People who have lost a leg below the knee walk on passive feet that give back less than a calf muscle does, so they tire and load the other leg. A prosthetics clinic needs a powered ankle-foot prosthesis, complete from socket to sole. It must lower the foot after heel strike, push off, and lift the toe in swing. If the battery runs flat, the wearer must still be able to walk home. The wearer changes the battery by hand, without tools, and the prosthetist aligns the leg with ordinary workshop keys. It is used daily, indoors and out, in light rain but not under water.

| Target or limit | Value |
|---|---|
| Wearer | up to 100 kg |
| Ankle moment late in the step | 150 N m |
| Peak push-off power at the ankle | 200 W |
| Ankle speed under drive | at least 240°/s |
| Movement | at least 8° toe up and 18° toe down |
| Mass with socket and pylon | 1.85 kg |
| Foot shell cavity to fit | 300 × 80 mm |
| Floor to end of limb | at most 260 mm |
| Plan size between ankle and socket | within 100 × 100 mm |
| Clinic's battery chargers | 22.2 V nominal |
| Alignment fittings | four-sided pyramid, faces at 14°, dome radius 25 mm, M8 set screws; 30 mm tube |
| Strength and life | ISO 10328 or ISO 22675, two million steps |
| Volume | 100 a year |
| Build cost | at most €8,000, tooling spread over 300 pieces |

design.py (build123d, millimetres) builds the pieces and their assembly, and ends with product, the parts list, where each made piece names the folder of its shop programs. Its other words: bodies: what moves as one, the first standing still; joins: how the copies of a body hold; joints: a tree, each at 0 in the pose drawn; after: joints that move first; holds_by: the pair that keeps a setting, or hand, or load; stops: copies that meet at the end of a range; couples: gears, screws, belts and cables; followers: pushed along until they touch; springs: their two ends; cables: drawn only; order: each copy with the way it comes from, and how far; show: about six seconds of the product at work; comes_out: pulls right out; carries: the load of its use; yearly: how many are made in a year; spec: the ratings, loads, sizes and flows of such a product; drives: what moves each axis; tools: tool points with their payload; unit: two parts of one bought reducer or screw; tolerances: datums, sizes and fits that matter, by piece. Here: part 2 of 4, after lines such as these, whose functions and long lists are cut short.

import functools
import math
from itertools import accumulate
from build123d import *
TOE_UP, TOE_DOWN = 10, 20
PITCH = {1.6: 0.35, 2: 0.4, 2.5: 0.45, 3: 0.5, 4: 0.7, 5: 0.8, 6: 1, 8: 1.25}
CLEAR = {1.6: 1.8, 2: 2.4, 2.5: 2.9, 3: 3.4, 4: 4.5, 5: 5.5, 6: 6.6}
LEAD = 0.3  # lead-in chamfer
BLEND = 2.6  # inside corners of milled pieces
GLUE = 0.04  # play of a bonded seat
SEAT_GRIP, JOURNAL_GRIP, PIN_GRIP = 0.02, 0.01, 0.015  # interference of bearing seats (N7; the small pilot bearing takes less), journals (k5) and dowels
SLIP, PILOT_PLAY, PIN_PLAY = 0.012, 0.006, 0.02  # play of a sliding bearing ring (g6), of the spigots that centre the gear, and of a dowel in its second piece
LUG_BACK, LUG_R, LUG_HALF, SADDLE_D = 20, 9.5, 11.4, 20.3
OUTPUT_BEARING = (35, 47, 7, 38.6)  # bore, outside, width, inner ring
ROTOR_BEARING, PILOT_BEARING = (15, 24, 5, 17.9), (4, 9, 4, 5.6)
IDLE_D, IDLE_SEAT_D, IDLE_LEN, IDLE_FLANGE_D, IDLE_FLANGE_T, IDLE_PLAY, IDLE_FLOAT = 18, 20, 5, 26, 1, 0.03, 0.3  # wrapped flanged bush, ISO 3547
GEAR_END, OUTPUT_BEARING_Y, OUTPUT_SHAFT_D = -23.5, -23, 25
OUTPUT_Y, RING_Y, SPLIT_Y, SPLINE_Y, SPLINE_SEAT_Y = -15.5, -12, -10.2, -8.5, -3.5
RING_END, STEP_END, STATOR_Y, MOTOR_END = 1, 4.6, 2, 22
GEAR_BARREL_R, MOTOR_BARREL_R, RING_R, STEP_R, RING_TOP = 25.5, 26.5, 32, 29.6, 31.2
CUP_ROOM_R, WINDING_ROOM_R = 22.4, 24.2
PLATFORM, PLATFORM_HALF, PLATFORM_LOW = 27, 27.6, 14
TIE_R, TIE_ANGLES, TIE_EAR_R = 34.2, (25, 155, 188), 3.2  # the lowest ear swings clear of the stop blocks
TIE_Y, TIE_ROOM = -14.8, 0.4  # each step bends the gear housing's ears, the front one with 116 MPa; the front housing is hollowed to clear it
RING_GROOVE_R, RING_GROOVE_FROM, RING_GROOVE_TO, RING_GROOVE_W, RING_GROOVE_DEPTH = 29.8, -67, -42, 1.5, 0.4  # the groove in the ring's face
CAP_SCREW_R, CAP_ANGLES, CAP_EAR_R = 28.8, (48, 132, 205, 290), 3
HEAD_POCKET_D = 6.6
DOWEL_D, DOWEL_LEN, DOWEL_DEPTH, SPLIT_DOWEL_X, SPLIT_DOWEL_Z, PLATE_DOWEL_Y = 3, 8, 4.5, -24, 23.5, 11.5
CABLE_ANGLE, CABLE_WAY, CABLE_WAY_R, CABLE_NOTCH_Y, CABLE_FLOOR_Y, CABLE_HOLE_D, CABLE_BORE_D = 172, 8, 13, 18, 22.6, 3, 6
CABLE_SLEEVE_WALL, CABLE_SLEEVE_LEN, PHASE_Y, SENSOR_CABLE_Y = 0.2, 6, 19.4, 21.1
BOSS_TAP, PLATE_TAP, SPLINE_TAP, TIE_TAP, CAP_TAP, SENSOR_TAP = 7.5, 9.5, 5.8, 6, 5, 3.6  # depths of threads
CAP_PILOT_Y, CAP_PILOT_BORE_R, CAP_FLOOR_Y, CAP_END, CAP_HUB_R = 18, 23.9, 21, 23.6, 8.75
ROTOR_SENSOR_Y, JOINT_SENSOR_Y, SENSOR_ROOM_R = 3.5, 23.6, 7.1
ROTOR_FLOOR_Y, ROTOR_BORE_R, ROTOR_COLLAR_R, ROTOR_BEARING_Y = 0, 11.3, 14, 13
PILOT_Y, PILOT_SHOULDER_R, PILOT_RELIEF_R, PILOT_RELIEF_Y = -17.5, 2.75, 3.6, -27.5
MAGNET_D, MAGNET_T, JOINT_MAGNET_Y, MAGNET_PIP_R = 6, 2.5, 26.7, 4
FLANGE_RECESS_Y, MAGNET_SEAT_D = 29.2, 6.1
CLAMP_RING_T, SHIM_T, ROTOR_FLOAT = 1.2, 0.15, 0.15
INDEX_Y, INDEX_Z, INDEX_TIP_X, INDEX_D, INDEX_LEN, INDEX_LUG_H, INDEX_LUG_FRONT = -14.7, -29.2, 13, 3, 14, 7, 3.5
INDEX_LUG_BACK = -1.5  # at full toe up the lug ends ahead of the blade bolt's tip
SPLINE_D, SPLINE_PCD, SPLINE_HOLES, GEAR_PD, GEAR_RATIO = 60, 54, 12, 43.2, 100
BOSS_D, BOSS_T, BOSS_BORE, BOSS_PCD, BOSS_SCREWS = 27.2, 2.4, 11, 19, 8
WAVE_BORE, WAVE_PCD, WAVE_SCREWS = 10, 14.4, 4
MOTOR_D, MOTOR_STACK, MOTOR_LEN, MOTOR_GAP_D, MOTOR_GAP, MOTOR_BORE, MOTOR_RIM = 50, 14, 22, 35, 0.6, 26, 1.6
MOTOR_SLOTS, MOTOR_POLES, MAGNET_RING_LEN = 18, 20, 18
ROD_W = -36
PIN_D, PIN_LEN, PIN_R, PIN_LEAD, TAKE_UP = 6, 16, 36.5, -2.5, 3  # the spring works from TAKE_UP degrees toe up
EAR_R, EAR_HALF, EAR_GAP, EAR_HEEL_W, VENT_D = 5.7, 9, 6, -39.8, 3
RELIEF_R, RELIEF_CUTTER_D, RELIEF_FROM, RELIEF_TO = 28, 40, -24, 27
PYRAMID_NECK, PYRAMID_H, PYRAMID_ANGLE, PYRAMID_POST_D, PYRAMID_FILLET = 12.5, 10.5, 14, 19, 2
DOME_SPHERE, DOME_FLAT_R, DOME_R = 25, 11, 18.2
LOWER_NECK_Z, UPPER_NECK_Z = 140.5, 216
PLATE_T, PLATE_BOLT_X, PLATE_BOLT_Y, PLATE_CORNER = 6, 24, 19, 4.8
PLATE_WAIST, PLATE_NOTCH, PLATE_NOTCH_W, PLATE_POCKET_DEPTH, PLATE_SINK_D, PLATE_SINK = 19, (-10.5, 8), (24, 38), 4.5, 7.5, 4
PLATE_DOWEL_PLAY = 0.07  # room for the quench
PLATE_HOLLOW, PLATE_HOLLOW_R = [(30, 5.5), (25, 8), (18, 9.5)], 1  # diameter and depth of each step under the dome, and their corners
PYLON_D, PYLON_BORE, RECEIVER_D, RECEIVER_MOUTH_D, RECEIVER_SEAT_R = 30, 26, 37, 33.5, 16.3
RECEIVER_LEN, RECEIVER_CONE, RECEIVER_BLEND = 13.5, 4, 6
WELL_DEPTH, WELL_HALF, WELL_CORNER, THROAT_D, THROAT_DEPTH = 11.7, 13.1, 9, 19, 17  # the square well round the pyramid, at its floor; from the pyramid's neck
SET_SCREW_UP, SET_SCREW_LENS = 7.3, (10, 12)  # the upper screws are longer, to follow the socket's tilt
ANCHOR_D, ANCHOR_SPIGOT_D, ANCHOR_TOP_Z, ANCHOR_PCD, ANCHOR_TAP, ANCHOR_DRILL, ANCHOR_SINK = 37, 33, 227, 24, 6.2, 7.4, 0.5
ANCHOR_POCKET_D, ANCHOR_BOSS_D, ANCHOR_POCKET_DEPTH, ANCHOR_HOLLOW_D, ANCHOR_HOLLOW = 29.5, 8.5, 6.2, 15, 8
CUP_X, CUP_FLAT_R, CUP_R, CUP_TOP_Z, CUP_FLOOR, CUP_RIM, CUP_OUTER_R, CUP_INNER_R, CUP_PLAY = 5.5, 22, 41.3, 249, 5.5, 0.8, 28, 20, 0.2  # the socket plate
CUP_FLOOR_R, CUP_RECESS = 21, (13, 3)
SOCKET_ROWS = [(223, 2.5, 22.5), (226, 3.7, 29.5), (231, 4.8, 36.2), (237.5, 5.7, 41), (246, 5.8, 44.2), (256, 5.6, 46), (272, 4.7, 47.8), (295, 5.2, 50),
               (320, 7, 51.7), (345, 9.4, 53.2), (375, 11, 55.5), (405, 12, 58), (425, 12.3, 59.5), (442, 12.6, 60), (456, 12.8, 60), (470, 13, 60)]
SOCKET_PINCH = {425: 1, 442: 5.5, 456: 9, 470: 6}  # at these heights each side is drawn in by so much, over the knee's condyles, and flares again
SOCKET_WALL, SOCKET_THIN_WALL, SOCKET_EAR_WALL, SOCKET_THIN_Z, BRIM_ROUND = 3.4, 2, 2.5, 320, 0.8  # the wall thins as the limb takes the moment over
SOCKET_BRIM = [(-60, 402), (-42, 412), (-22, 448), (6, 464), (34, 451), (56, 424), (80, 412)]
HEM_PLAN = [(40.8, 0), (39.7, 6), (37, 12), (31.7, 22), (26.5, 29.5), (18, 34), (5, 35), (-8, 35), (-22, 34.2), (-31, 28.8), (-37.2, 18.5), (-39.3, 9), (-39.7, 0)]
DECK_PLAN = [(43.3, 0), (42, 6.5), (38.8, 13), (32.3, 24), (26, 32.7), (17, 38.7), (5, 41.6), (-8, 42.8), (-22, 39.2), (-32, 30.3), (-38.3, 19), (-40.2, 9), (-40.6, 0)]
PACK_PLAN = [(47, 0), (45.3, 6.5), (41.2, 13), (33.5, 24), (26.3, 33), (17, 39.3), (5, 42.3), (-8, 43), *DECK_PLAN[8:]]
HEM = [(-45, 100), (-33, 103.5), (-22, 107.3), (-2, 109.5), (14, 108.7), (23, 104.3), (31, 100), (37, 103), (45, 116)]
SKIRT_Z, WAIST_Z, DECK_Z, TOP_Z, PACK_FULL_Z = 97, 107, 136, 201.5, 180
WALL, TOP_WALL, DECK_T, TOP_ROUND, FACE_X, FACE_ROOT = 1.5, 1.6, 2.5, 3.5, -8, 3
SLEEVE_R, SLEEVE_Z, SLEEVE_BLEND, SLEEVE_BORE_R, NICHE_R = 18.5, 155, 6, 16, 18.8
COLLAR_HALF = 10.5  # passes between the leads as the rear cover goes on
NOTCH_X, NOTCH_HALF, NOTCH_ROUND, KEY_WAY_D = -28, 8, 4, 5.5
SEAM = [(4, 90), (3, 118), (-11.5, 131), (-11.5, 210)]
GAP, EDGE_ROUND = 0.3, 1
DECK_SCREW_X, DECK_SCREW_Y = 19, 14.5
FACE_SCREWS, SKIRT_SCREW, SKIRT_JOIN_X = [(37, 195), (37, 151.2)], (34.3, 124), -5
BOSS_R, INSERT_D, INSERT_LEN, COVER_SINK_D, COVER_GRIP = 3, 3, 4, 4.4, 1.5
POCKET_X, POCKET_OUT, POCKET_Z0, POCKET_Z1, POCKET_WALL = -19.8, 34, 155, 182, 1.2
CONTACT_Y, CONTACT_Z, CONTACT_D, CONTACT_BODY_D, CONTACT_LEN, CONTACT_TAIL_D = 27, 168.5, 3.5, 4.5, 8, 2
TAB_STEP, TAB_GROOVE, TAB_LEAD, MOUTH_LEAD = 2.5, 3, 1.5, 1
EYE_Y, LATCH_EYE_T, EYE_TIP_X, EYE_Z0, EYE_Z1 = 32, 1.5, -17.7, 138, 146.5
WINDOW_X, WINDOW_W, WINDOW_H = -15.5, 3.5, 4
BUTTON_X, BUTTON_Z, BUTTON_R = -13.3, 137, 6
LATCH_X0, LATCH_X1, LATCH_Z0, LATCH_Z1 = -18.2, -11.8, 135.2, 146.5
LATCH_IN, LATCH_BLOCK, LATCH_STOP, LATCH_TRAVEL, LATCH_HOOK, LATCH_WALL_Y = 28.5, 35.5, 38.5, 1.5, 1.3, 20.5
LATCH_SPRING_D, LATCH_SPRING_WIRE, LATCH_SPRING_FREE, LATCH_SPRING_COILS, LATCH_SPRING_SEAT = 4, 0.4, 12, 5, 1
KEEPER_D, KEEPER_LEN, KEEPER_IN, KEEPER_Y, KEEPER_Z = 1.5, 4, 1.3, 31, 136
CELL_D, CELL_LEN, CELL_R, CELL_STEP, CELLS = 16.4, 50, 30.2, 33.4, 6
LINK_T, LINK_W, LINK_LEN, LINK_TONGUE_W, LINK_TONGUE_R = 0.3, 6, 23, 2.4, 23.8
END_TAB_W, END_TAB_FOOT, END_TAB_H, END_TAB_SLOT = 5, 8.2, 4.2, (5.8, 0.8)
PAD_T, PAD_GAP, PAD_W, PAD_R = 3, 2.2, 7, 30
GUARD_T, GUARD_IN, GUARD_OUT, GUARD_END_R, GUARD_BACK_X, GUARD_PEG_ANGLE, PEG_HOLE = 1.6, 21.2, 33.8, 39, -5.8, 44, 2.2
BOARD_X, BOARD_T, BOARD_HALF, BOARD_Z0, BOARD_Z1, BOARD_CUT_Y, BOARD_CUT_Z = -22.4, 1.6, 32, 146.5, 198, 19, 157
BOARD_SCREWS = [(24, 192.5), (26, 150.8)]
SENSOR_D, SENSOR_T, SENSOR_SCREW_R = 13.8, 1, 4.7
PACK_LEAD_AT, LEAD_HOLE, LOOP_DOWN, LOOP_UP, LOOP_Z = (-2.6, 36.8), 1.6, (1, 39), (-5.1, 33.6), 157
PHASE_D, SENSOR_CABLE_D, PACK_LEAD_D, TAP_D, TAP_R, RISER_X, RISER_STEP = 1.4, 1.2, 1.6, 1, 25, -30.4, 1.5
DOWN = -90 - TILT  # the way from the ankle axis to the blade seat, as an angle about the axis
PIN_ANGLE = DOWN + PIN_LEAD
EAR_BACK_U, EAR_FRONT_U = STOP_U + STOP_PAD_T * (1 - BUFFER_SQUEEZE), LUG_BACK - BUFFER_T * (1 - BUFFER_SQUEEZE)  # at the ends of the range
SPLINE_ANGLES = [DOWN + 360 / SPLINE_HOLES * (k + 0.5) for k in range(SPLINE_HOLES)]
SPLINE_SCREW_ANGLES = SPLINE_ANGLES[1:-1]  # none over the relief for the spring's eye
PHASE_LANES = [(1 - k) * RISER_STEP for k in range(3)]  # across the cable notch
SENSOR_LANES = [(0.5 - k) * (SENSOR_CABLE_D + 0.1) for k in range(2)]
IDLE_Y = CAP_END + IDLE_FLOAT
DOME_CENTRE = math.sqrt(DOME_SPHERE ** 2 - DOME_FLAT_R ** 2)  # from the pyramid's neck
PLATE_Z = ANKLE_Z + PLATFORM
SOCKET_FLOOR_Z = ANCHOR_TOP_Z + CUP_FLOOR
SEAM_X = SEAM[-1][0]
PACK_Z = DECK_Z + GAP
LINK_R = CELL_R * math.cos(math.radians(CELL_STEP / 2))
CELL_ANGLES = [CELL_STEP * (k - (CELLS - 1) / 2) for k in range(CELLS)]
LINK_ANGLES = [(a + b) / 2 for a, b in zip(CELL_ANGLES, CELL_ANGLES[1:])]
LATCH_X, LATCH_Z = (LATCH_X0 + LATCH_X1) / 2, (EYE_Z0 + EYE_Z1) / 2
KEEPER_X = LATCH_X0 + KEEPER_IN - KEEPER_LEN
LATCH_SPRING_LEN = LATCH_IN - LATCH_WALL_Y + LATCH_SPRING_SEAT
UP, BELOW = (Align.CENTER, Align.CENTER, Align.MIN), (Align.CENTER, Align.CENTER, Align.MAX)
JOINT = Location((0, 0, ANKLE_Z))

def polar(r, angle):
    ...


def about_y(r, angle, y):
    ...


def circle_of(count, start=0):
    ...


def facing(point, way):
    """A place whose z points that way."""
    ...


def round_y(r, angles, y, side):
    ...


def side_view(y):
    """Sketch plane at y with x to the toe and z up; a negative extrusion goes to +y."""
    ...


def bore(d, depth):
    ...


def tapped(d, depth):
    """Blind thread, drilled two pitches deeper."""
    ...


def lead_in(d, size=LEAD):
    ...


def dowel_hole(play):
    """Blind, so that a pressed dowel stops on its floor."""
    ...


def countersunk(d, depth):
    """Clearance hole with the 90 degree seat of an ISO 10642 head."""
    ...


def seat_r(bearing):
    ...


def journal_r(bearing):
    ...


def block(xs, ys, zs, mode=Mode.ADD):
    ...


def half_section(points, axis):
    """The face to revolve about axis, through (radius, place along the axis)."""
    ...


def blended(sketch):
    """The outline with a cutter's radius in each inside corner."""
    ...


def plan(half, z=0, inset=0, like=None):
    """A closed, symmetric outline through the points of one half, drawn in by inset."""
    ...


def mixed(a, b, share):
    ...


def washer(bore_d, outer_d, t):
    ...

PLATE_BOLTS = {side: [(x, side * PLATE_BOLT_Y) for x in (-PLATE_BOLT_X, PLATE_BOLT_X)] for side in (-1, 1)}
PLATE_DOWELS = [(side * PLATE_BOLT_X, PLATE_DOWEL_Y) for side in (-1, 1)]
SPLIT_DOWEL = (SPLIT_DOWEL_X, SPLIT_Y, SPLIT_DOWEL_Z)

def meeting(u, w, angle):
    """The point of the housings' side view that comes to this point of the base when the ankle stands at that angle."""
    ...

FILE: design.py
def housing_outline(barrel, ring=0, ribs=False, ear=False, lug=False, ties=False):
    """Side view of a housing: the barrel under its platform, with what stands out of it at that place."""
    corner = math.degrees(math.atan2(PLATFORM_LOW, PLATFORM_HALF) - math.acos(barrel / math.hypot(PLATFORM_LOW, PLATFORM_HALF)))
    side = [polar(barrel, corner), (PLATFORM_HALF, PLATFORM_LOW), (PLATFORM_HALF, PLATFORM)]
    with BuildSketch() as outline:
        Circle(max(barrel, ring))
        Polygon(*side, *[(-x, z) for x, z in side[::-1]], align=None)
        if ring == RING_R:
            split(bisect_by=Plane.XZ.offset(-RING_TOP), keep=Keep.TOP)
            with Locations(*[polar(TIE_R, a) for a in TIE_ANGLES]):
                Circle(TIE_EAR_R)
        for angle in CAP_ANGLES[2:] if ribs and ring < RING_R else ():
            SlotCenterPoint(polar(barrel - 1, angle), polar(CAP_SCREW_R, angle), 2 * CAP_EAR_R)
        for angle in TIE_ANGLES if ties else ():  # bosses take the tie screws' pull straight to the barrel
            SlotCenterPoint(polar((barrel + TIE_R) / 2, angle), polar(TIE_R, angle), 2 * TIE_EAR_R)
        if ear:  # its back lands flat on the stop pads toe up, and its front on the arch toe down
            heel, nose = meeting(EAR_BACK_U, EAR_HEEL_W, TOE_UP), meeting(EAR_FRONT_U, ROD_W, -TOE_DOWN)
            with BuildLine():
                Polyline(nose, meeting(EAR_FRONT_U, -LUG_BACK, -TOE_DOWN), meeting(EAR_BACK_U, -LUG_BACK, TOE_UP), heel)
                ThreePointArc(heel, polar(PIN_R + EAR_R, PIN_ANGLE), nose)
            make_face()
        if lug:
            with Locations((INDEX_LUG_BACK, INDEX_Z + 1)):
                Rectangle(INDEX_LUG_FRONT - INDEX_LUG_BACK, INDEX_LUG_H, align=(Align.MIN, Align.CENTER))
    return blended(outline.sketch)


def layer(outline, y0, y1):
    extrude(side_view(y0) * outline, amount=y1 - y0, dir=(0, 1, 0))


def make_gear_housing():
    seat, back = seat_r(OUTPUT_BEARING), OUTPUT_BEARING_Y + OUTPUT_BEARING[2]
    with BuildPart() as housing:
        layer(housing_outline(GEAR_BARREL_R), GEAR_END, RING_Y)
        layer(housing_outline(GEAR_BARREL_R, lug=True), 2 * INDEX_Y - RING_Y, RING_Y)
        layer(housing_outline(GEAR_BARREL_R, ties=True), TIE_Y, RING_Y)
        layer(housing_outline(GEAR_BARREL_R, RING_R, ties=True), RING_Y, SPLIT_Y)
        layer(Face(Wire.make_circle((SPLINE_D - PILOT_PLAY) / 2)), SPLIT_Y, SPLINE_Y - 0.1)
        revolve(half_section([(0, GEAR_END), (seat + LEAD, GEAR_END), (seat, GEAR_END + LEAD), (seat, back), (CUP_ROOM_R, back),
                              (CUP_ROOM_R, SPLINE_Y), (0, SPLINE_Y)], Axis.Y), Axis.Y, mode=Mode.SUBTRACT)
        with BuildSketch(side_view(SPLIT_Y)):
            for angle in SPLINE_SCREW_ANGLES:
                SlotCenterPoint(polar(RING_R, angle), polar(SPLINE_PCD / 2, angle), HEAD_POCKET_D)
        extrude(amount=SPLIT_Y - SPLINE_Y, mode=Mode.SUBTRACT)  # room for the circular spline's screws
        with BuildSketch(side_view(RING_Y)):
            SlotArc(Edge.make_circle(RING_GROOVE_R, start_angle=RING_GROOVE_FROM, end_angle=RING_GROOVE_TO), RING_GROOVE_W)
        extrude(amount=-RING_GROOVE_DEPTH, mode=Mode.SUBTRACT)
        with Locations(*round_y(TIE_R, TIE_ANGLES, TIE_Y, -1)):
            bore(CLEAR[3], SPLIT_Y - TIE_Y)
        with Locations(*[(x, y, PLATFORM) for x, y in PLATE_BOLTS[-1]]):
            tapped(4, PLATE_TAP)
        with Locations(facing((INDEX_LUG_FRONT, INDEX_Y, INDEX_Z), (1, 0, 0))):
            Hole((INDEX_D - PIN_GRIP) / 2, INDEX_LEN)
            lead_in(INDEX_D - PIN_GRIP)
        with Locations(facing(SPLIT_DOWEL, (0, 1, 0))):
            dowel_hole(PIN_PLAY)
    return housing.part


def make_motor_housing():
    spline, stator = SPLINE_D / 2, MOTOR_D / 2 + GLUE / 2
    with BuildPart() as housing:
        layer(housing_outline(MOTOR_BARREL_R, RING_R), SPLIT_Y, -EAR_HALF)
        layer(housing_outline(MOTOR_BARREL_R, RING_R, ear=True), -EAR_HALF, RING_END)
        layer(housing_outline(MOTOR_BARREL_R, STEP_R, ribs=True, ear=True), RING_END, STEP_END)
        layer(housing_outline(MOTOR_BARREL_R, ribs=True, ear=True), STEP_END, EAR_HALF)
        layer(housing_outline(MOTOR_BARREL_R, ribs=True), EAR_HALF, MOTOR_END)
        revolve(half_section([(0, SPLIT_Y), (spline + LEAD, SPLIT_Y), (spline, SPLIT_Y + LEAD), (spline, SPLINE_SEAT_Y), (WINDING_ROOM_R, SPLINE_SEAT_Y), (WINDING_ROOM_R, STATOR_Y),
                              (stator, STATOR_Y), (stator, MOTOR_END - LEAD), (stator + LEAD, MOTOR_END), (0, MOTOR_END)], Axis.Y), Axis.Y, mode=Mode.SUBTRACT)
        with BuildSketch(side_view(0)):
            SlotArc(Edge.make_circle(RELIEF_R + RELIEF_CUTTER_D / 2, start_angle=DOWN + RELIEF_FROM, end_angle=DOWN + RELIEF_TO), RELIEF_CUTTER_D)
        extrude(amount=EAR_GAP / 2, both=True, mode=Mode.SUBTRACT)  # parts the ear in two, for the spring's eye
        with BuildSketch(side_view(CABLE_NOTCH_Y)):
            with Locations(polar(MOTOR_BARREL_R, CABLE_ANGLE)):
                Rectangle(CABLE_WAY, CABLE_WAY, rotation=CABLE_ANGLE)
        extrude(amount=CABLE_NOTCH_Y - MOTOR_END, mode=Mode.SUBTRACT)
        with Locations(*round_y(PIN_R, [PIN_ANGLE], EAR_HALF, 1)):  # the pin slides in to a shoulder, and is bonded
            bore(PIN_D + PIN_PLAY, EAR_HALF + PIN_LEN / 2)
            bore(VENT_D, 2 * EAR_HALF)
            lead_in(PIN_D + PIN_PLAY)
        with Locations(facing(SPLIT_DOWEL, (0, -1, 0)), *[(x, y, PLATFORM) for x, y in PLATE_DOWELS]):
            dowel_hole(-PIN_GRIP)
        with Locations(*round_y(SPLINE_PCD / 2, SPLINE_SCREW_ANGLES, SPLINE_SEAT_Y, -1)):
            tapped(3, SPLINE_TAP)
        with Locations(*round_y(TIE_R, TIE_ANGLES, SPLIT_Y, -1)):
            tapped(3, TIE_TAP)
        with Locations(*round_y(CAP_SCREW_R, CAP_ANGLES, MOTOR_END, 1)):
            tapped(2, CAP_TAP)
        with Locations(*[(x, y, PLATFORM) for x, y in PLATE_BOLTS[1]]):
            tapped(4, PLATE_TAP)
    return housing.part


SENSOR_ANGLES = (CABLE_ANGLE - 90, CABLE_ANGLE + 90)


def make_end_cap():
    """Its pilot ring reaches in round the windings and carries the idle side's load, at 11 MPa; the screws only hold it home. The stub runs on its anodising."""
    pilot, spigot, stub, hole = (MOTOR_D + GLUE - PILOT_PLAY) / 2, journal_r(ROTOR_BEARING), (IDLE_D - IDLE_PLAY) / 2, CABLE_BORE_D / 2
    hub, end = ROTOR_BEARING_Y + ROTOR_BEARING[2], IDLE_Y + IDLE_LEN - 0.1
    with BuildSketch() as outline:
        Circle(MOTOR_BARREL_R)
        for angle in CAP_ANGLES:
            SlotCenterPoint(polar(MOTOR_BARREL_R - 1, angle), polar(CAP_SCREW_R, angle), 2 * CAP_EAR_R)
    with BuildPart() as cap:
        layer(blended(outline.sketch), MOTOR_END, CAP_END)
        revolve(half_section([(0, ROTOR_SENSOR_Y), (spigot - 0.2, ROTOR_SENSOR_Y), (spigot - 0.2, ROTOR_BEARING_Y - 1), (spigot, ROTOR_BEARING_Y), (spigot, hub), (CAP_HUB_R, hub),
                              (CAP_HUB_R, CAP_FLOOR_Y), (CAP_PILOT_BORE_R, CAP_FLOOR_Y), (CAP_PILOT_BORE_R, CAP_PILOT_Y), (pilot - LEAD, CAP_PILOT_Y), (pilot, CAP_PILOT_Y + LEAD),
                              (pilot, MOTOR_END), (stub, MOTOR_END), (stub, end - LEAD), (stub - LEAD, end), (0, end)], Axis.Y), Axis.Y)
        with Locations(facing((0, end, 0), (0, 1, 0))):
            bore(2 * SENSOR_ROOM_R, end - JOINT_SENSOR_Y)
            bore(2 * hole, end - ROTOR_SENSOR_Y)
        with BuildSketch(side_view(CAP_PILOT_Y)):
            SlotCenterPoint(polar(MOTOR_BARREL_R, CABLE_ANGLE), polar(CABLE_WAY_R, CABLE_ANGLE), CABLE_WAY)
        extrude(amount=CAP_PILOT_Y - CABLE_FLOOR_Y, mode=Mode.SUBTRACT)
        with Locations(facing(about_y(CAP_HUB_R + 3, CABLE_ANGLE, CAP_FLOOR_Y), about_y(1, CABLE_ANGLE, 0))):
            bore(CABLE_HOLE_D, CAP_HUB_R + 3)
        with Locations(*round_y(CAP_SCREW_R, CAP_ANGLES, CAP_END, 1)):
            countersunk(2, CAP_END - MOTOR_END)
        with Locations(*round_y(SENSOR_SCREW_R, SENSOR_ANGLES, ROTOR_SENSOR_Y, -1), *round_y(SENSOR_SCREW_R, SENSOR_ANGLES, JOINT_SENSOR_Y, 1)):
            tapped(1.6, SENSOR_TAP)
    return cap.part


def make_cable_seal():
    """Fills the notch round the leads: it holds them off the edges, takes their pull and keeps dust from the motor."""
    with BuildPart() as seal:
        with BuildSketch(side_view(CABLE_NOTCH_Y)):
            Circle(MOTOR_BARREL_R)
            Circle(MOTOR_D / 2 + GLUE, mode=Mode.SUBTRACT)
            with Locations(polar(MOTOR_BARREL_R, CABLE_ANGLE)):
                Rectangle(CABLE_WAY, CABLE_WAY, rotation=CABLE_ANGLE, mode=Mode.INTERSECT)
        extrude(amount=CABLE_NOTCH_Y - CABLE_FLOOR_Y)
        for d, y, lanes in ((PHASE_D, PHASE_Y, PHASE_LANES), (SENSOR_CABLE_D, SENSOR_CABLE_Y, SENSOR_LANES)):
            with Locations(*[facing(about_y(across, CABLE_ANGLE - 90, y), about_y(-1, CABLE_ANGLE, 0)) for across in lanes]):
                bore(d + GLUE, 2 * MOTOR_BARREL_R)
    return seal.part


def make_rotor_shaft():
    """It slides in the pilot bearing and over the end cap's, so it goes in and out by hand, through the stator."""
    journal, pilot, seat, ring = (PILOT_BEARING[0] - SLIP) / 2, (WAVE_BORE - PILOT_PLAY) / 2, (ROTOR_BEARING[1] + SLIP) / 2, MOTOR_BORE / 2 - GLUE / 2
    shoulder, end = PILOT_Y + PILOT_BEARING[2] + ROTOR_FLOAT, ROTOR_FLOOR_Y + MAGNET_RING_LEN
    with BuildPart() as shaft:
        revolve(half_section([(0, PILOT_Y), (journal - LEAD, PILOT_Y), (journal, PILOT_Y + LEAD), (journal, shoulder), (PILOT_SHOULDER_R, shoulder), (PILOT_SHOULDER_R, SPLINE_Y + 1),
                              (pilot - LEAD, SPLINE_Y + 1), (pilot, SPLINE_Y + 1 + LEAD), (pilot, SPLINE_SEAT_Y), (ROTOR_COLLAR_R, SPLINE_SEAT_Y), (ROTOR_COLLAR_R, ROTOR_FLOOR_Y),
                              (ring, ROTOR_FLOOR_Y), (ring, end - LEAD), (ring - LEAD, end), (seat + LEAD, end), (seat, end - LEAD), (seat, ROTOR_BEARING_Y),
                              (ROTOR_BORE_R, ROTOR_BEARING_Y), (ROTOR_BORE_R, ROTOR_FLOOR_Y), (0, ROTOR_FLOOR_Y)], Axis.Y), Axis.Y)
        with Locations(facing((0, ROTOR_FLOOR_Y, 0), (0, 1, 0))):
            bore(MAGNET_SEAT_D, MAGNET_T)
        with Locations(*round_y(WAVE_PCD / 2, circle_of(WAVE_SCREWS), ROTOR_FLOOR_Y, 1)):
            countersunk(3, ROTOR_FLOOR_Y - SPLINE_SEAT_Y)
    return shaft.part


def make_circular_spline():
    with BuildPart() as ring:
        layer(Face(Wire.make_circle(SPLINE_D / 2)), SPLINE_Y, SPLINE_SEAT_Y)
        chamfer(ring.edges().filter_by(GeomType.CIRCLE), 0.5)
        with Locations(facing((0, SPLINE_SEAT_Y, 0), (0, 1, 0))):
            bore(GEAR_PD + 0.1, SPLINE_SEAT_Y - SPLINE_Y)
        with Locations(*round_y(SPLINE_PCD / 2, SPLINE_ANGLES, SPLINE_SEAT_Y, 1)):
            bore(CLEAR[3], SPLINE_SEAT_Y - SPLINE_Y)
    return ring.part


def make_flexspline():
    r, t, boss, floor = GEAR_PD / 2 - 0.15, 0.5, BOSS_D / 2, OUTPUT_Y + 1.2
    with BuildPart() as cup:
        revolve(half_section([(BOSS_BORE / 2, OUTPUT_Y), (boss, OUTPUT_Y), (boss, floor), (r - 1.5, floor), (r - t / 2, floor + 1.2), (r - t / 2, SPLINE_Y - t), (r, SPLINE_Y), (r, SPLINE_SEAT_Y),
                              (r - 1.5 * t, SPLINE_SEAT_Y), (r - 1.5 * t, floor + 1.4), (r - 1.7, floor + t), (boss, floor + t), (boss, OUTPUT_Y + BOSS_T), (BOSS_BORE / 2, OUTPUT_Y + BOSS_T)], Axis.Y), Axis.Y)
        with Locations(*round_y(BOSS_PCD / 2, circle_of(BOSS_SCREWS), OUTPUT_Y, -1)):
            bore(CLEAR[3], BOSS_T)
    return cup.part


def make_wave_generator():
    balls, t = 0.41 * GEAR_PD, SPLINE_SEAT_Y - SPLINE_Y - 0.2
    with BuildPart() as plug:
        layer(Face(Wire.make_circle(0.475 * GEAR_PD)), SPLINE_SEAT_Y - t, SPLINE_SEAT_Y)
        with BuildSketch(side_view(SPLINE_SEAT_Y)):  # gap between the races, where the balls show
            Circle(balls + 1.2)
            Circle(balls - 1.2, mode=Mode.SUBTRACT)
        extrude(amount=t / 2, mode=Mode.SUBTRACT)
        with Locations(*round_y(balls, circle_of(23), SPLINE_SEAT_Y - t / 2, 1)):
            Sphere(1.5)
        with Locations(facing((0, SPLINE_SEAT_Y, 0), (0, 1, 0))):
            bore(WAVE_BORE, t)
        with Locations(*round_y(WAVE_PCD / 2, circle_of(WAVE_SCREWS), SPLINE_SEAT_Y, 1)):
            bore(3, t)
    return plug.part


def make_stator_stack():
    with BuildPart() as stack:
        add(washer(MOTOR_GAP_D, MOTOR_D, MOTOR_STACK))
        with PolarLocations(MOTOR_GAP_D / 2, MOTOR_SLOTS):
            Box(2.4, 1.2, MOTOR_STACK, align=UP, mode=Mode.SUBTRACT)  # slot mouths between the teeth
    return stack.part


def make_stator_windings():
    tall, outer, inner = (MOTOR_LEN - MOTOR_STACK) / 2, MOTOR_D / 2 - MOTOR_RIM, MOTOR_GAP_D / 2 + 1.3
    coil = washer(2 * inner, 2 * outer, tall)
    with BuildPart() as windings:
        with Locations((0, 0, -tall), (0, 0, MOTOR_STACK)):
            add(coil)
        ends = windings.edges().filter_by(GeomType.CIRCLE).group_by(Axis.Z)
        chamfer(ends[0] + ends[-1], 0.3 * tall)
        with Locations((0, 0, -tall), (0, 0, MOTOR_STACK + tall)):
            with PolarLocations((outer + inner) / 2, MOTOR_SLOTS):
                Box(outer - inner + 2, 0.8, 1.5 * tall, mode=Mode.SUBTRACT)  # between the coils
    return windings.part


def make_magnet_ring():
    outer = MOTOR_GAP_D / 2 - MOTOR_GAP
    with BuildPart() as rotor:
        add(washer(MOTOR_BORE, 2 * outer, MAGNET_RING_LEN))
        with PolarLocations(outer, MOTOR_POLES):
            Box(1.1 * (outer - MOTOR_BORE / 2), 0.5, MAGNET_RING_LEN, align=UP, mode=Mode.SUBTRACT)  # between the magnets
    return rotor.part


# ================================================================ pyramids, pylon, socket
def dome_drop(r):
    """How far the dome lies under the pyramid's neck at that radius."""
    return DOME_CENTRE - math.sqrt(DOME_SPHERE ** 2 - r ** 2)


def pyramid():
    """Dome and pyramid, with the neck on z = 0."""
    neck, top = PYRAMID_NECK / 2, PYRAMID_NECK / 2 + PYRAMID_H * math.tan(math.radians(PYRAMID_ANGLE))
    with BuildSketch() as side:
        Polygon((0, -1), (DOME_FLAT_R, -1), (DOME_FLAT_R, 0), (neck, 0), (top, PYRAMID_H), (0, PYRAMID_H), align=None)
        fillet(side.vertices().sort_by_distance((neck, 0, 0))[0], PYRAMID_FILLET)
        mirror(about=Plane.YZ)
    with BuildPart() as head:
        extrude(Plane.XZ * side.sketch, amount=DOME_FLAT_R, both=True)
        extrude(Plane.YZ * side.sketch, amount=DOME_FLAT_R, both=True, mode=Mode.INTERSECT)
        Cylinder(PYRAMID_POST_D / 2, PYRAMID_H, align=UP, mode=Mode.INTERSECT)
        with BuildSketch(Plane.XZ):
            with BuildLine():
                Polyline((DOME_FLAT_R, 0), (0, 0), (0, -dome_drop(DOME_R)), (DOME_R, -dome_drop(DOME_R)))
                RadiusArc((DOME_FLAT_R, 0), (DOME_R, -dome_drop(DOME_R)), DOME_SPHERE)
            make_face()
        revolve(axis=Axis.Z)
    return head.part


DECK_SCREWS = [(DECK_SCREW_X, side * DECK_SCREW_Y) for side in (-1, 1)]

def make_ankle_pyramid():
    """With the set screws tight, a step of 150 N m gives 500 MPa at the neck's corners, half of it steady, and 400 at the rear arms' roots; the proof load 750."""
    neck, head, bridge, edge = LOWER_NECK_Z - PLATE_Z, pyramid(), (RING_Y - GAP, STEP_END + GAP), PLATE_BOLT_Y + PLATE_CORNER
    with BuildPart() as plate:
        with BuildSketch() as outline:
            RectangleRounded(2 * (PLATE_BOLT_X + PLATE_CORNER), 2 * edge, PLATE_CORNER)
            with Locations((0, sum(PLATE_NOTCH) / 2)), GridLocations(3 * PLATE_WAIST, 0, 2, 1):  # notched between its four arms
                RectangleRounded(PLATE_WAIST, PLATE_NOTCH[1] - PLATE_NOTCH[0], PLATE_CORNER, mode=Mode.SUBTRACT)
            for side in (-1, 1):
                Polygon(*[(k * w / 2, side * y) for k, w, y in zip((-side, side, side, -side), [PLATE_NOTCH_W[n] for n in (0, 0, 1, 1)], (PLATE_WAIST, PLATE_WAIST, edge, edge))], align=None, mode=Mode.SUBTRACT)
            fillet(outline.vertices().filter_by(lambda v: abs(abs(v.X) - PLATE_NOTCH_W[0] / 2) < 0.01), 2 * PLATE_CORNER)
        extrude(amount=PLATE_T)
        Cylinder(DOME_R, neck - dome_drop(DOME_R), align=UP)
        with Locations((0, 0, neck)):
            add(head)
        block((-2 * PLATE_BOLT_X, 2 * PLATE_BOLT_X), bridge, (0, PLATE_POCKET_DEPTH), Mode.SUBTRACT)  # bridges the housings' ring
        with BuildSketch(Plane.XZ) as hollow:
            for d, depth in PLATE_HOLLOW:
                Rectangle(d / 2, depth, align=Align.MIN)
            fillet([hollow.vertices().sort_by_distance((d / 2, depth, 0))[0] for d, depth in PLATE_HOLLOW], PLATE_HOLLOW_R)
        revolve(axis=Axis.Z, mode=Mode.SUBTRACT)
        with Locations(*[(x, y, PLATE_T) for x, y in PLATE_BOLTS[-1] + PLATE_BOLTS[1]]):
            bore(PLATE_SINK_D, PLATE_SINK)
            bore(CLEAR[4], PLATE_T)
        with Locations(*[(x, y, PLATE_T) for x, y in DECK_SCREWS]):
            bore(3, PLATE_T)
        with Locations(*[facing((x, y, 0), (0, 0, -1)) for x, y in PLATE_DOWELS]):
            bore(DOWEL_D + PLATE_DOWEL_PLAY, PLATE_T)
            lead_in(DOWEL_D + PLATE_DOWEL_PLAY)
    return plate.part


def anchor_pocket():
    with BuildSketch() as outline:
        Circle(ANCHOR_POCKET_D / 2)
        with PolarLocations(ANCHOR_PCD / 2, 4, 45):
            Circle(ANCHOR_BOSS_D / 2, mode=Mode.SUBTRACT)
    return Face(outline.face().outer_wire().offset_2d(-BLEND).offset_2d(BLEND))


def make_socket_pyramid():
    """Made pyramid up; it hangs the other way under the socket, whose floor stands on its shoulder."""
    back, shoulder, head = UPPER_NECK_Z - ANCHOR_TOP_Z, UPPER_NECK_Z - SOCKET_ROWS[0][0], pyramid()
    spigot, rim = ANCHOR_SPIGOT_D / 2, -dome_drop(DOME_R)
    with BuildPart() as anchor:
        add(head)
        revolve(half_section([(0, back), (spigot - LEAD, back), (spigot, back + LEAD), (spigot, shoulder), (ANCHOR_D / 2, shoulder), (ANCHOR_D / 2, rim), (0, rim)], Axis.Z), Axis.Z)
        extrude(Plane.XY.offset(back) * anchor_pocket(), amount=ANCHOR_POCKET_DEPTH, dir=(0, 0, 1), mode=Mode.SUBTRACT)
        with Locations(facing((0, 0, back), (0, 0, -1))):
            bore(ANCHOR_HOLLOW_D, ANCHOR_HOLLOW)
        with Locations(*[facing((*polar(ANCHOR_PCD / 2, a), back), (0, 0, -1)) for a in circle_of(4, 45)]):
            bore(5, ANCHOR_TAP)
            bore(5 - PITCH[5], ANCHOR_DRILL)
    return anchor.part


def set_screw_places(neck, way, length):
    """Each screw stands square on a face of the pyramid; the place is its outer end."""
    lean, places = math.radians(PYRAMID_ANGLE), []
    for angle in circle_of(4):
        out = Vector(*polar(math.cos(lean), angle), -way * math.sin(lean))
        tip = Vector(*polar(PYRAMID_NECK / 2 + SET_SCREW_UP * math.tan(lean), angle), neck + way * SET_SCREW_UP)
        places.append(facing(tip + out * length, out))
    return places


SET_SCREWS = set_screw_places(LOWER_NECK_Z, 1, SET_SCREW_LENS[0]) + set_screw_places(UPPER_NECK_Z, -1, SET_SCREW_LENS[1])


def pylon_blank():
    """As turned: at each end a seat for the dome, and a throat before the tube's bore."""
    inner, big, tube, throat, middle = PYLON_BORE / 2, RECEIVER_D / 2, PYLON_D / 2, THROAT_D / 2, (LOWER_NECK_Z + UPPER_NECK_Z) / 2
    low, floor, seat = LOWER_NECK_Z - dome_drop(RECEIVER_SEAT_R), LOWER_NECK_Z + THROAT_DEPTH, (throat, LOWER_NECK_Z - dome_drop(throat))
    with BuildPart() as blank:
        with BuildSketch(Plane.XZ) as side:
            with BuildLine():
                Polyline((RECEIVER_SEAT_R, low), (RECEIVER_MOUTH_D / 2, low), (big, low + RECEIVER_LEN), (tube, low + RECEIVER_LEN + RECEIVER_CONE),
                         (tube, middle), (inner, middle), (inner, floor), (throat, floor), seat)
                RadiusArc(seat, (RECEIVER_SEAT_R, low), DOME_SPHERE)
            make_face()
            fillet(side.vertices().sort_by_distance((tube, low + RECEIVER_LEN + RECEIVER_CONE, 0))[0], RECEIVER_BLEND)
            mirror(about=Plane.XZ.offset(-middle))
        revolve(axis=Axis.Z)
    return blank.part


def make_pylon():
    """The wells' walls lean like the pyramids' faces, and leave each set screw 6 of thread. Tightened to 15 N m, the screws stretch the mouth with 140 MPa, and their holes' edges with 500."""
    blank = pylon_blank()
    with BuildPart() as pylon:
        add(blank)
        for neck, way in ((LOWER_NECK_Z, 1), (UPPER_NECK_Z, -1)):
            with BuildSketch(Plane((0, 0, neck + way * WELL_DEPTH), (1, 0, 0), (0, 0, -way))):
                RectangleRounded(2 * WELL_HALF, 2 * WELL_HALF, WELL_CORNER)
            extrude(amount=WELL_DEPTH + 1, taper=PYRAMID_ANGLE, mode=Mode.SUBTRACT)
        with Locations(*SET_SCREWS):
            Hole(4, SET_SCREW_LENS[0])
    return pylon.part


def socket_wall(z):
    share = max((SOCKET_THIN_Z - z) / (SOCKET_THIN_Z - CUP_TOP_Z), 0)
    return SOCKET_EAR_WALL if z in SOCKET_PINCH else SOCKET_THIN_WALL + (SOCKET_WALL - SOCKET_THIN_WALL) * share


def socket_sections(rows):
    return [Face(Wire.make_ellipse(r, r - SOCKET_PINCH.get(z, 0), Plane((x, 0, z)))) for z, x, r in rows]


def cup_side(flat_r, floor, rim_r, radius):
    """Half section of a bowl, from its floor up to the socket plate's rim."""
    with BuildSketch(Plane.XZ) as side:
        with BuildLine():
            Polyline((rim_r, CUP_TOP_Z), (0, CUP_TOP_Z), (0, floor), (flat_r, floor))
            RadiusArc((flat_r, floor), (rim_r, CUP_TOP_Z), -radius)
        make_face()
    return side.sketch


ANCHOR_SCREWS = [(*polar(ANCHOR_PCD / 2, a), SOCKET_FLOOR_Z - ANCHOR_SINK) for a in circle_of(4, 45)]


def make_socket():
    """Its ears hold the leg on: 114 apart at the knee's condyles and 97 above them, they spring open as the knee goes in."""
    hollow = [(CUP_TOP_Z, CUP_X, CUP_R + CUP_PLAY), *[(z, x, r - socket_wall(z)) for z, x, r in SOCKET_ROWS if z > CUP_TOP_Z]]
    seat = Pos(CUP_X, 0) * cup_side(CUP_FLAT_R + 2 * CUP_PLAY, ANCHOR_TOP_Z, CUP_R + CUP_PLAY, CUP_OUTER_R)
    with BuildPart() as socket:
        loft(socket_sections(SOCKET_ROWS))
        loft(socket_sections(hollow), mode=Mode.SUBTRACT)
        with BuildSketch(Plane.XZ):  # trim line: low at the kneecap and behind the knee, high at the sides
            with BuildLine():
                Spline(*SOCKET_BRIM)
                Polyline(SOCKET_BRIM[-1], (SOCKET_BRIM[-1][0], 500), (SOCKET_BRIM[0][0], 500), SOCKET_BRIM[0])
            make_face()
        extrude(amount=80, both=True, mode=Mode.SUBTRACT)
        fillet(socket.faces().sort_by(Axis.Z)[-1].edges(), BRIM_ROUND)
        revolve(seat, Axis((CUP_X, 0, 0), (0, 0, 1)), mode=Mode.SUBTRACT)
        with Locations((0, 0, ANCHOR_TOP_Z)):
            bore(ANCHOR_SPIGOT_D + 2 * GAP, ANCHOR_TOP_Z - UPPER_NECK_Z)
    return socket.part


def make_socket_plate():
    """A bowl, about its own axis, that lines the socket's end; its screws clamp only metal. It is bedded in epoxy all over, and hands a step's 150 N m
    to the wall at its rim: the nylon sees 13 MPa there and 4 under it, the bond 1 on the mean, and the bowl 200."""
    outside, inside = cup_side(CUP_FLAT_R, ANCHOR_TOP_Z, CUP_R, CUP_OUTER_R), cup_side(CUP_FLOOR_R, SOCKET_FLOOR_Z, CUP_R - CUP_RIM, CUP_INNER_R)
    with BuildPart() as plate:
        revolve(outside, Axis.Z)
        revolve(inside, Axis.Z, mode=Mode.SUBTRACT)
        with Locations(*[(x - CUP_X, y, z) for x, y, z in ANCHOR_SCREWS]):
            countersunk(5, CUP_FLOOR)
            Cone(1.12 * 5, 1.12 * 5 + 2 * ANCHOR_SINK, 2 * ANCHOR_SINK, align=UP, mode=Mode.SUBTRACT)
        with Locations(facing((-CUP_X, 0, ANCHOR_TOP_Z), (0, 0, -1))):
            bore(*CUP_RECESS)
    return plate.part


# ================================================================ covers
def both_sides(spots):
    return [(side * y, z) for side in (-1, 1) for y, z in spots]


@functools.cache
def column(wall):
    """Skirt and column as one body, drawn in by wall."""
    low, top = SKIRT_Z - wall, TOP_Z - (TOP_WALL if wall else 0)
    heights = [low + (top - low) * k / 17 for k in range(18)]
    shares = [min(max((z - WAIST_Z) / (DECK_Z - 2 - WAIST_Z), 0), 1) for z in heights]
    with BuildPart() as body:
        loft([plan(mixed(HEM_PLAN, DECK_PLAN, s * s * (3 - 2 * s)), z, wall, DECK_PLAN) for z, s in zip(heights, shares)])
        fillet(body.faces().sort_by(Axis.Z)[-1].edges(), TOP_ROUND - wall)
    return body.part


def battery_bay(wall):
    """What the battery takes out of the column: all in front of the face and above the deck."""
    with BuildSketch(Plane.XZ) as bay:
        with Locations((FACE_X - (2 if wall else 0), DECK_Z - (DECK_T if wall else 0))):
            Rectangle(80, 90, align=Align.MIN)
        if not wall:
            fillet(bay.vertices().group_by(Axis.X)[0].sort_by(Axis.Y)[0], FACE_ROOT)
    return bay.sketch


def key_notch(wall):
    """The channel down the back, through which a key reaches the lower rear set screw."""
    half, back = NOTCH_HALF + wall, DECK_PLAN[-1][0] - 0.1
    with BuildSketch(Plane.XY.offset(DECK_Z - wall)) as notch:
        Polygon((NOTCH_X + wall, -half), (NOTCH_X + wall, half), (back, half), (back, 2 * half), (back - 5, 2 * half), (back - 5, -2 * half), (back, -2 * half), (back, -half), align=None)
        fillet(notch.vertices().group_by(Axis.X)[-1], 2 + wall)
        fillet(notch.vertices().group_by(Axis.X)[1].filter_by(lambda v: abs(v.Y) < half + 1), NOTCH_ROUND - wall)
    return notch.sketch


def sleeve_plan(gap):
    """The sleeve round the pylon, flowing into the column's face."""
    r, blend = SLEEVE_R + gap, SLEEVE_BLEND - gap
    x = FACE_X + SLEEVE_BLEND
    y = math.sqrt((SLEEVE_R + SLEEVE_BLEND) ** 2 - x ** 2)
    touch = (0, r) if gap else (x * r / (r + blend), y * r / (r + blend))  # the battery's opening runs straight back
    with BuildSketch() as outline:
        with BuildLine():
            RadiusArc((r, 0), touch, -r)
            if gap:
                Line(touch, (x, y - blend))
            RadiusArc((x, y - blend) if gap else touch, (x - blend, y), blend)
            Polyline((x - blend, y), (FACE_X - 2, y), (FACE_X - 2, 0), (r, 0))
        make_face()
        mirror(about=Plane.XZ)
    return outline.sketch


def button_outline(gap):
    with BuildSketch() as outline:
        with Locations((BUTTON_X, BUTTON_Z)):
            Circle(BUTTON_R + gap)
            Rectangle(BUTTON_R, 2 * (BUTTON_R + gap), align=(Align.MIN, Align.CENTER))
        split(bisect_by=Plane.YZ.offset(SEAM_X - GAP + 2 * gap), keep=Keep.BOTTOM)
    return outline.sketch


def ahead_of_seam(gap):
    with BuildSketch(Plane.XZ) as front:
        Polygon(*[(x - gap, z) for x, z in SEAM[::-1]], (60, SEAM[0][1]), (60, SEAM[-1][1]), align=None)
    return front.sketch


@functools.cache
def cover_skin():
    with BuildPart() as skin:
        add(column(0))
        extrude(battery_bay(0), amount=60, both=True, mode=Mode.SUBTRACT)
        extrude(key_notch(0), amount=TOP_Z, dir=(0, 0, 1), mode=Mode.SUBTRACT)
        rim = [e for e in skin.edges() if e.bounding_box().min.X > FACE_X - 0.1 and e.bounding_box().min.Z > DECK_Z - 0.1]
        fillet([e for e in rim if e.geom_type != GeomType.LINE or e.center().Z > TOP_Z - 0.1], EDGE_ROUND)
    return skin.part


@functools.cache
def cover_shell():
    with BuildPart() as room:
        add(column(WALL))
        extrude(battery_bay(WALL), amount=60, both=True, mode=Mode.SUBTRACT)
        extrude(key_notch(WALL), amount=TOP_Z, dir=(0, 0, 1), mode=Mode.SUBTRACT)
    with BuildPart() as shell:
        add(cover_skin())
        add(room.part, mode=Mode.SUBTRACT)
        with BuildSketch(Plane.XZ):
            with BuildLine():
                Spline(*HEM)
                Polyline(HEM[-1], (HEM[-1][0], SKIRT_Z - 5), (HEM[0][0], SKIRT_Z - 5), HEM[0])
            make_face()
        extrude(amount=60, both=True, mode=Mode.SUBTRACT)
    return shell.part


def along_x(x, spots, way):
    return [facing((x, y, z), (way, 0, 0)) for y, z in both_sides(spots)]


def key_way(place):
    with Locations(place):
        Cylinder(KEY_WAY_D / 2, 40, align=UP, mode=Mode.SUBTRACT)


def funnel(side, ys, zs, inward):
    """The lead-in of an opening in the column's face; inward: its size on the pylon's side."""
    corners = lambda x, y0, y1, z0, z1: Face(Wire.make_polygon([(x, side * y0, z0), (x, side * y1, z0), (x, side * y1, z1), (x, side * y0, z1)]))
    mouth = corners(FACE_X, ys[0] - inward, ys[1] + MOUTH_LEAD, zs[0] - MOUTH_LEAD, zs[1] + MOUTH_LEAD)
    loft([corners(FACE_X - MOUTH_LEAD, *ys, *zs), mouth], ruled=True, mode=Mode.SUBTRACT)
    extrude(mouth, amount=-FACE_X, dir=(1, 0, 0), mode=Mode.SUBTRACT)


def make_front_housing():
    w, room = POCKET_WALL, GAP - 0.1
    with BuildPart() as sleeve:
        extrude(Plane.XY.offset(SLEEVE_Z) * sleeve_plan(0), amount=TOP_Z - SLEEVE_Z, dir=(0, 0, 1))
        fillet(sleeve.faces().sort_by(Axis.Z)[-1].edges().filter_by(GeomType.CIRCLE), EDGE_ROUND)
    with BuildPart() as housing:
        add(cover_shell())
        extrude(ahead_of_seam(0), amount=60, both=True, mode=Mode.INTERSECT)
        add(sleeve.part)
        for side in (-1, 1):
            block((POCKET_X - w, FACE_X - 1), (side * (SLEEVE_R - w), side * (POCKET_OUT + w)), (POCKET_Z0 - w, POCKET_Z1 + w))
            block((LATCH_X0 - room - w, FACE_X - 1), (side * (LATCH_WALL_Y - w), side * (LATCH_STOP - GAP)), (LATCH_Z0 - room - w, LATCH_Z1 + room + w))
            block((SKIRT_JOIN_X, SKIRT_JOIN_X + 7), (side * SKIRT_SCREW[0], side * (SKIRT_SCREW[0] + BOSS_R + 0.4)), (SKIRT_SCREW[1] + 1.5, DECK_Z - 1))
        with Locations(*along_x(SEAM_X, FACE_SCREWS, 1)):
            Cylinder(BOSS_R, FACE_X - 1 - SEAM_X, align=UP)
        with Locations(*along_x(BOARD_X, BOARD_SCREWS, 1)):
            Cylinder(BOSS_R - 0.2, FACE_X - 1 - BOARD_X, align=UP)
        with Locations(*along_x(SKIRT_JOIN_X, [SKIRT_SCREW], 1)):
            Cylinder(BOSS_R, 7, align=UP)
        with Locations(*along_x(KEEPER_X, [(KEEPER_Y, KEEPER_Z)], 1)):
            Cylinder(KEEPER_D / 2 + w, KEEPER_LEN - KEEPER_IN - room, align=UP)
        for r, z0, z1 in ((SLEEVE_BORE_R, SLEEVE_Z, TOP_Z), (NICHE_R, PLATE_Z + PLATE_T - 1, SLEEVE_Z)):  # open to the back: it slides onto the pylon
            with BuildSketch(Plane.XY.offset(z0)):
                SlotCenterPoint((-20, 0), (0, 0), 2 * r)
            extrude(amount=z1 - z0, mode=Mode.SUBTRACT)
        for side in (-1, 1):
            block((POCKET_X, 0), (side * (SLEEVE_R + 0.1), side * POCKET_OUT), (POCKET_Z0, POCKET_Z1), Mode.SUBTRACT)
            block((LATCH_X0 - room, LATCH_X1 + room), (side * (LATCH_IN - LATCH_TRAVEL), side * (LATCH_STOP + 0.2)), (LATCH_Z0 - room, LATCH_Z1 + room), Mode.SUBTRACT)
            extrude(side_view(side * (LATCH_STOP - LATCH_TRAVEL - GAP)) * button_outline(GAP), amount=10, dir=(0, side, 0), mode=Mode.SUBTRACT)
            block((LATCH_X1, 0), (side * (EYE_Y - GAP), side * (EYE_Y + LATCH_EYE_T + GAP)), (EYE_Z0 - GAP, EYE_Z1 + GAP), Mode.SUBTRACT)
            funnel(side, (SLEEVE_R + 0.1, POCKET_OUT), (POCKET_Z0, POCKET_Z1), 0)
            funnel(side, (EYE_Y - GAP, EYE_Y + LATCH_EYE_T + GAP), (EYE_Z0 - GAP, EYE_Z1 + GAP), MOUTH_LEAD)
            with Locations(facing((LATCH_X, side * LATCH_WALL_Y, LATCH_Z), (0, side, 0))):
                Cylinder(LATCH_SPRING_D / 2 + GAP, LATCH_IN - LATCH_WALL_Y, align=UP, mode=Mode.SUBTRACT)
        with Locations(*along_x(POCKET_X, [(CONTACT_Y, CONTACT_Z)], 1)):
            bore(CONTACT_BODY_D + 2 * GAP, w)
        with Locations(*along_x(KEEPER_X, [(KEEPER_Y, KEEPER_Z)], -1)):
            bore(KEEPER_D - GLUE, KEEPER_LEN)
        with Locations(*along_x(FACE_X, FACE_SCREWS, 1)):
            bore(COVER_SINK_D, FACE_X - SEAM_X - COVER_GRIP)
            bore(CLEAR[2], FACE_X - SEAM_X)
        with Locations(*along_x(BOARD_X, BOARD_SCREWS, -1), *along_x(SKIRT_JOIN_X, [SKIRT_SCREW], -1)):
            bore(INSERT_D, INSERT_LEN + 1.5)
        with Locations(*[(x, y, DECK_Z) for x, y in DECK_SCREWS]):
            countersunk(3, DECK_T)
        with Locations(facing((NICHE_R, 0, DECK_Z + 1.5), (1, 0, 0))):
            Cone(3, 1.5, 7, align=UP, mode=Mode.SUBTRACT)  # finger groove under the front set screw
        with Locations(JOINT * facing(about_y(TIE_R, TIE_ANGLES[0], TIE_Y - TIE_ROOM), (0, -1, 0))):
            bore(2 * (TIE_EAR_R + TIE_ROOM), SPLIT_Y - TIE_Y)  # room for the gear housing's front ear
    return housing.part


def make_rear_cover():
    back, low = SEAM_X - GAP, PLATE_Z + PLATE_T + 2 * GAP
    with BuildPart() as fittings:
        with Locations(*along_x(SEAM_X, FACE_SCREWS, -1)):
            Cylinder(BOSS_R, 14, align=UP)
        with Locations(*along_x(SKIRT_JOIN_X - 2, [SKIRT_SCREW], -1)):
            Cylinder(BOSS_R + 0.4, 25, align=UP)
        for side in (-1, 1):  # pads that stop the latches
            block((LATCH_X0 - 2, back), (side * LATCH_STOP, side * 45), (BUTTON_Z, LATCH_Z1 + 0.5))
            chamfer(fittings.edges().filter_by(Axis.Z).sort_by_distance((back, side * LATCH_STOP, LATCH_Z))[0], 2 * GAP)
        add(column(WALL / 2), mode=Mode.INTERSECT)
    with BuildPart() as cover:
        add(cover_shell())
        extrude(ahead_of_seam(GAP), amount=60, both=True, mode=Mode.SUBTRACT)
        add(fittings.part)
        with Locations(*along_x(SKIRT_JOIN_X, [SKIRT_SCREW], -1)):
            Cylinder(BOSS_R, 3, align=UP)
        block((back - 1, -6), (GAP - SLEEVE_BORE_R, SLEEVE_BORE_R - GAP), (TOP_Z - TOP_WALL, TOP_Z))  # tongue that closes the sleeve
        block((-NICHE_R - WALL, back), (-COLLAR_HALF, COLLAR_HALF), (low, SLEEVE_Z + 1.4))  # collar behind the lower receiver
        block((NOTCH_X + 1, -NICHE_R - 1), (-KEY_WAY_D / 2 - WALL, KEY_WAY_D / 2 + WALL), (low, DECK_Z + 10))
        with Locations((0, 0, TOP_Z)):
            bore(2 * (SLEEVE_BORE_R + GAP), TOP_Z - SLEEVE_Z)
        with Locations((0, 0, SLEEVE_Z)):
            bore(2 * (NICHE_R + GAP), SLEEVE_Z - low)
        key_way(SET_SCREWS[2])
        for side in (-1, 1):
            extrude(side_view(side * LATCH_STOP) * button_outline(GAP), amount=10, dir=(0, side, 0), mode=Mode.SUBTRACT)
        with Locations(*along_x(SEAM_X, FACE_SCREWS, 1)):
            bore(INSERT_D, INSERT_LEN + 1.5)
        with Locations(*along_x(SKIRT_JOIN_X - COVER_GRIP - 2, [SKIRT_SCREW], 1)):
            bore(COVER_SINK_D, 30)
            Cylinder(CLEAR[2] / 2, COVER_GRIP + 2, align=UP, mode=Mode.SUBTRACT)
    return cover.part


def latch(side):
    """Button, bridge under the battery's eye, and the hook that enters it from inside."""
    face, x = EYE_Y - GAP, WINDOW_X + 0.2
    with BuildPart() as piece:
        extrude(side_view(side * LATCH_STOP) * button_outline(0), amount=10, dir=(0, side, 0))
        add(column(0), mode=Mode.INTERSECT)
        block((LATCH_X0, LATCH_X1), (side * LATCH_IN, side * LATCH_STOP), (LATCH_Z0, LATCH_Z1))
        block((LATCH_X0, LATCH_X1), (side * face, side * LATCH_BLOCK), (EYE_Z0 - GAP, LATCH_Z1), Mode.SUBTRACT)
        slot = KEEPER_D / 2 + GAP  # a pin in the housing keeps the latch in while the rear cover is off
        block((LATCH_X0, LATCH_X0 + KEEPER_IN + GAP), (side * (KEEPER_Y - KEEPER_D / 2 - 0.1), side * (KEEPER_Y + LATCH_TRAVEL + slot)), (LATCH_Z0, KEEPER_Z + slot), Mode.SUBTRACT)
        with BuildSketch(Plane.XY.offset(LATCH_Z)):
            Polygon(*[(x, side * face), (x + WINDOW_W - 0.4, side * face), (x + 0.6, side * (face + LATCH_HOOK)), (x, side * (face + LATCH_HOOK))][::side], align=None)
        extrude(amount=WINDOW_H / 2 - GAP, both=True)
        with Locations(facing((LATCH_X, side * LATCH_IN, LATCH_Z), (0, -side, 0))):
            bore(LATCH_SPRING_D + 2 * GAP, LATCH_SPRING_SEAT)
    return piece.part


def make_right_latch():
    return latch(-1)


def make_left_latch():
    return latch(1)


def make_latch_spring():
    return washer(LATCH_SPRING_D - 2 * LATCH_SPRING_WIRE, LATCH_SPRING_D, LATCH_SPRING_LEN)


# ================================================================ battery
CELL_SPOTS = [polar(CELL_R, a) for a in CELL_ANGLES]
END_TABS, PACK_LEADS = [Rot(0, 0, CELL_ANGLES[k]) * Pos(TAP_R, 0) for k in (0, -1)], [(PACK_LEAD_AT[0], side * PACK_LEAD_AT[1]) for side in (-1, 1)]
END_TAB_SLOTS = [tab * Pos((LINK_T - END_TAB_SLOT[1]) / 2, 0) for tab in END_TABS]
LINKS = [Rot(0, 0, angle) * Pos(LINK_R, 0) for angle in LINK_ANGLES]
GUARD_PEGS = [polar(PAD_R, side * GUARD_PEG_ANGLE) for side in (-1, 1)]


@functools.cache
def pack_body(wall):
    low, top = PACK_Z - wall, TOP_Z - wall
    heights = [low + (top - low) * k / 7 for k in range(8)]
    shares = [1 - min(max((PACK_FULL_Z - z) / (PACK_FULL_Z - PACK_Z), 0), 1) ** 2 for z in heights]
    with BuildPart() as body:
        loft([plan(mixed(DECK_PLAN, PACK_PLAN, s), z, wall, DECK_PLAN) for z, s in zip(heights, shares)])
        fillet(body.faces().sort_by(Axis.Z)[-1].edges(), TOP_ROUND - wall)
        with BuildSketch(Plane.XZ) as keep:
            with Locations((FACE_X + GAP + wall, low - 0.001)):
                Rectangle(80, 90, align=Align.MIN)
            if not wall:
                fillet(keep.vertices().group_by(Axis.X)[0].sort_by(Axis.Y)[0], FACE_ROOT)
        extrude(amount=60, both=True, mode=Mode.INTERSECT)
        extrude(Plane.XY.offset(low - 1) * sleeve_plan(GAP + wall), amount=90, dir=(0, 0, 1), mode=Mode.SUBTRACT)
        if not wall:
            fillet(body.faces().sort_by(Axis.Z)[-1].edges().filter_by(lambda e: e.geom_type in (GeomType.LINE, GeomType.CIRCLE) and abs(e.center().Y) < 23), EDGE_ROUND)
    return body.part
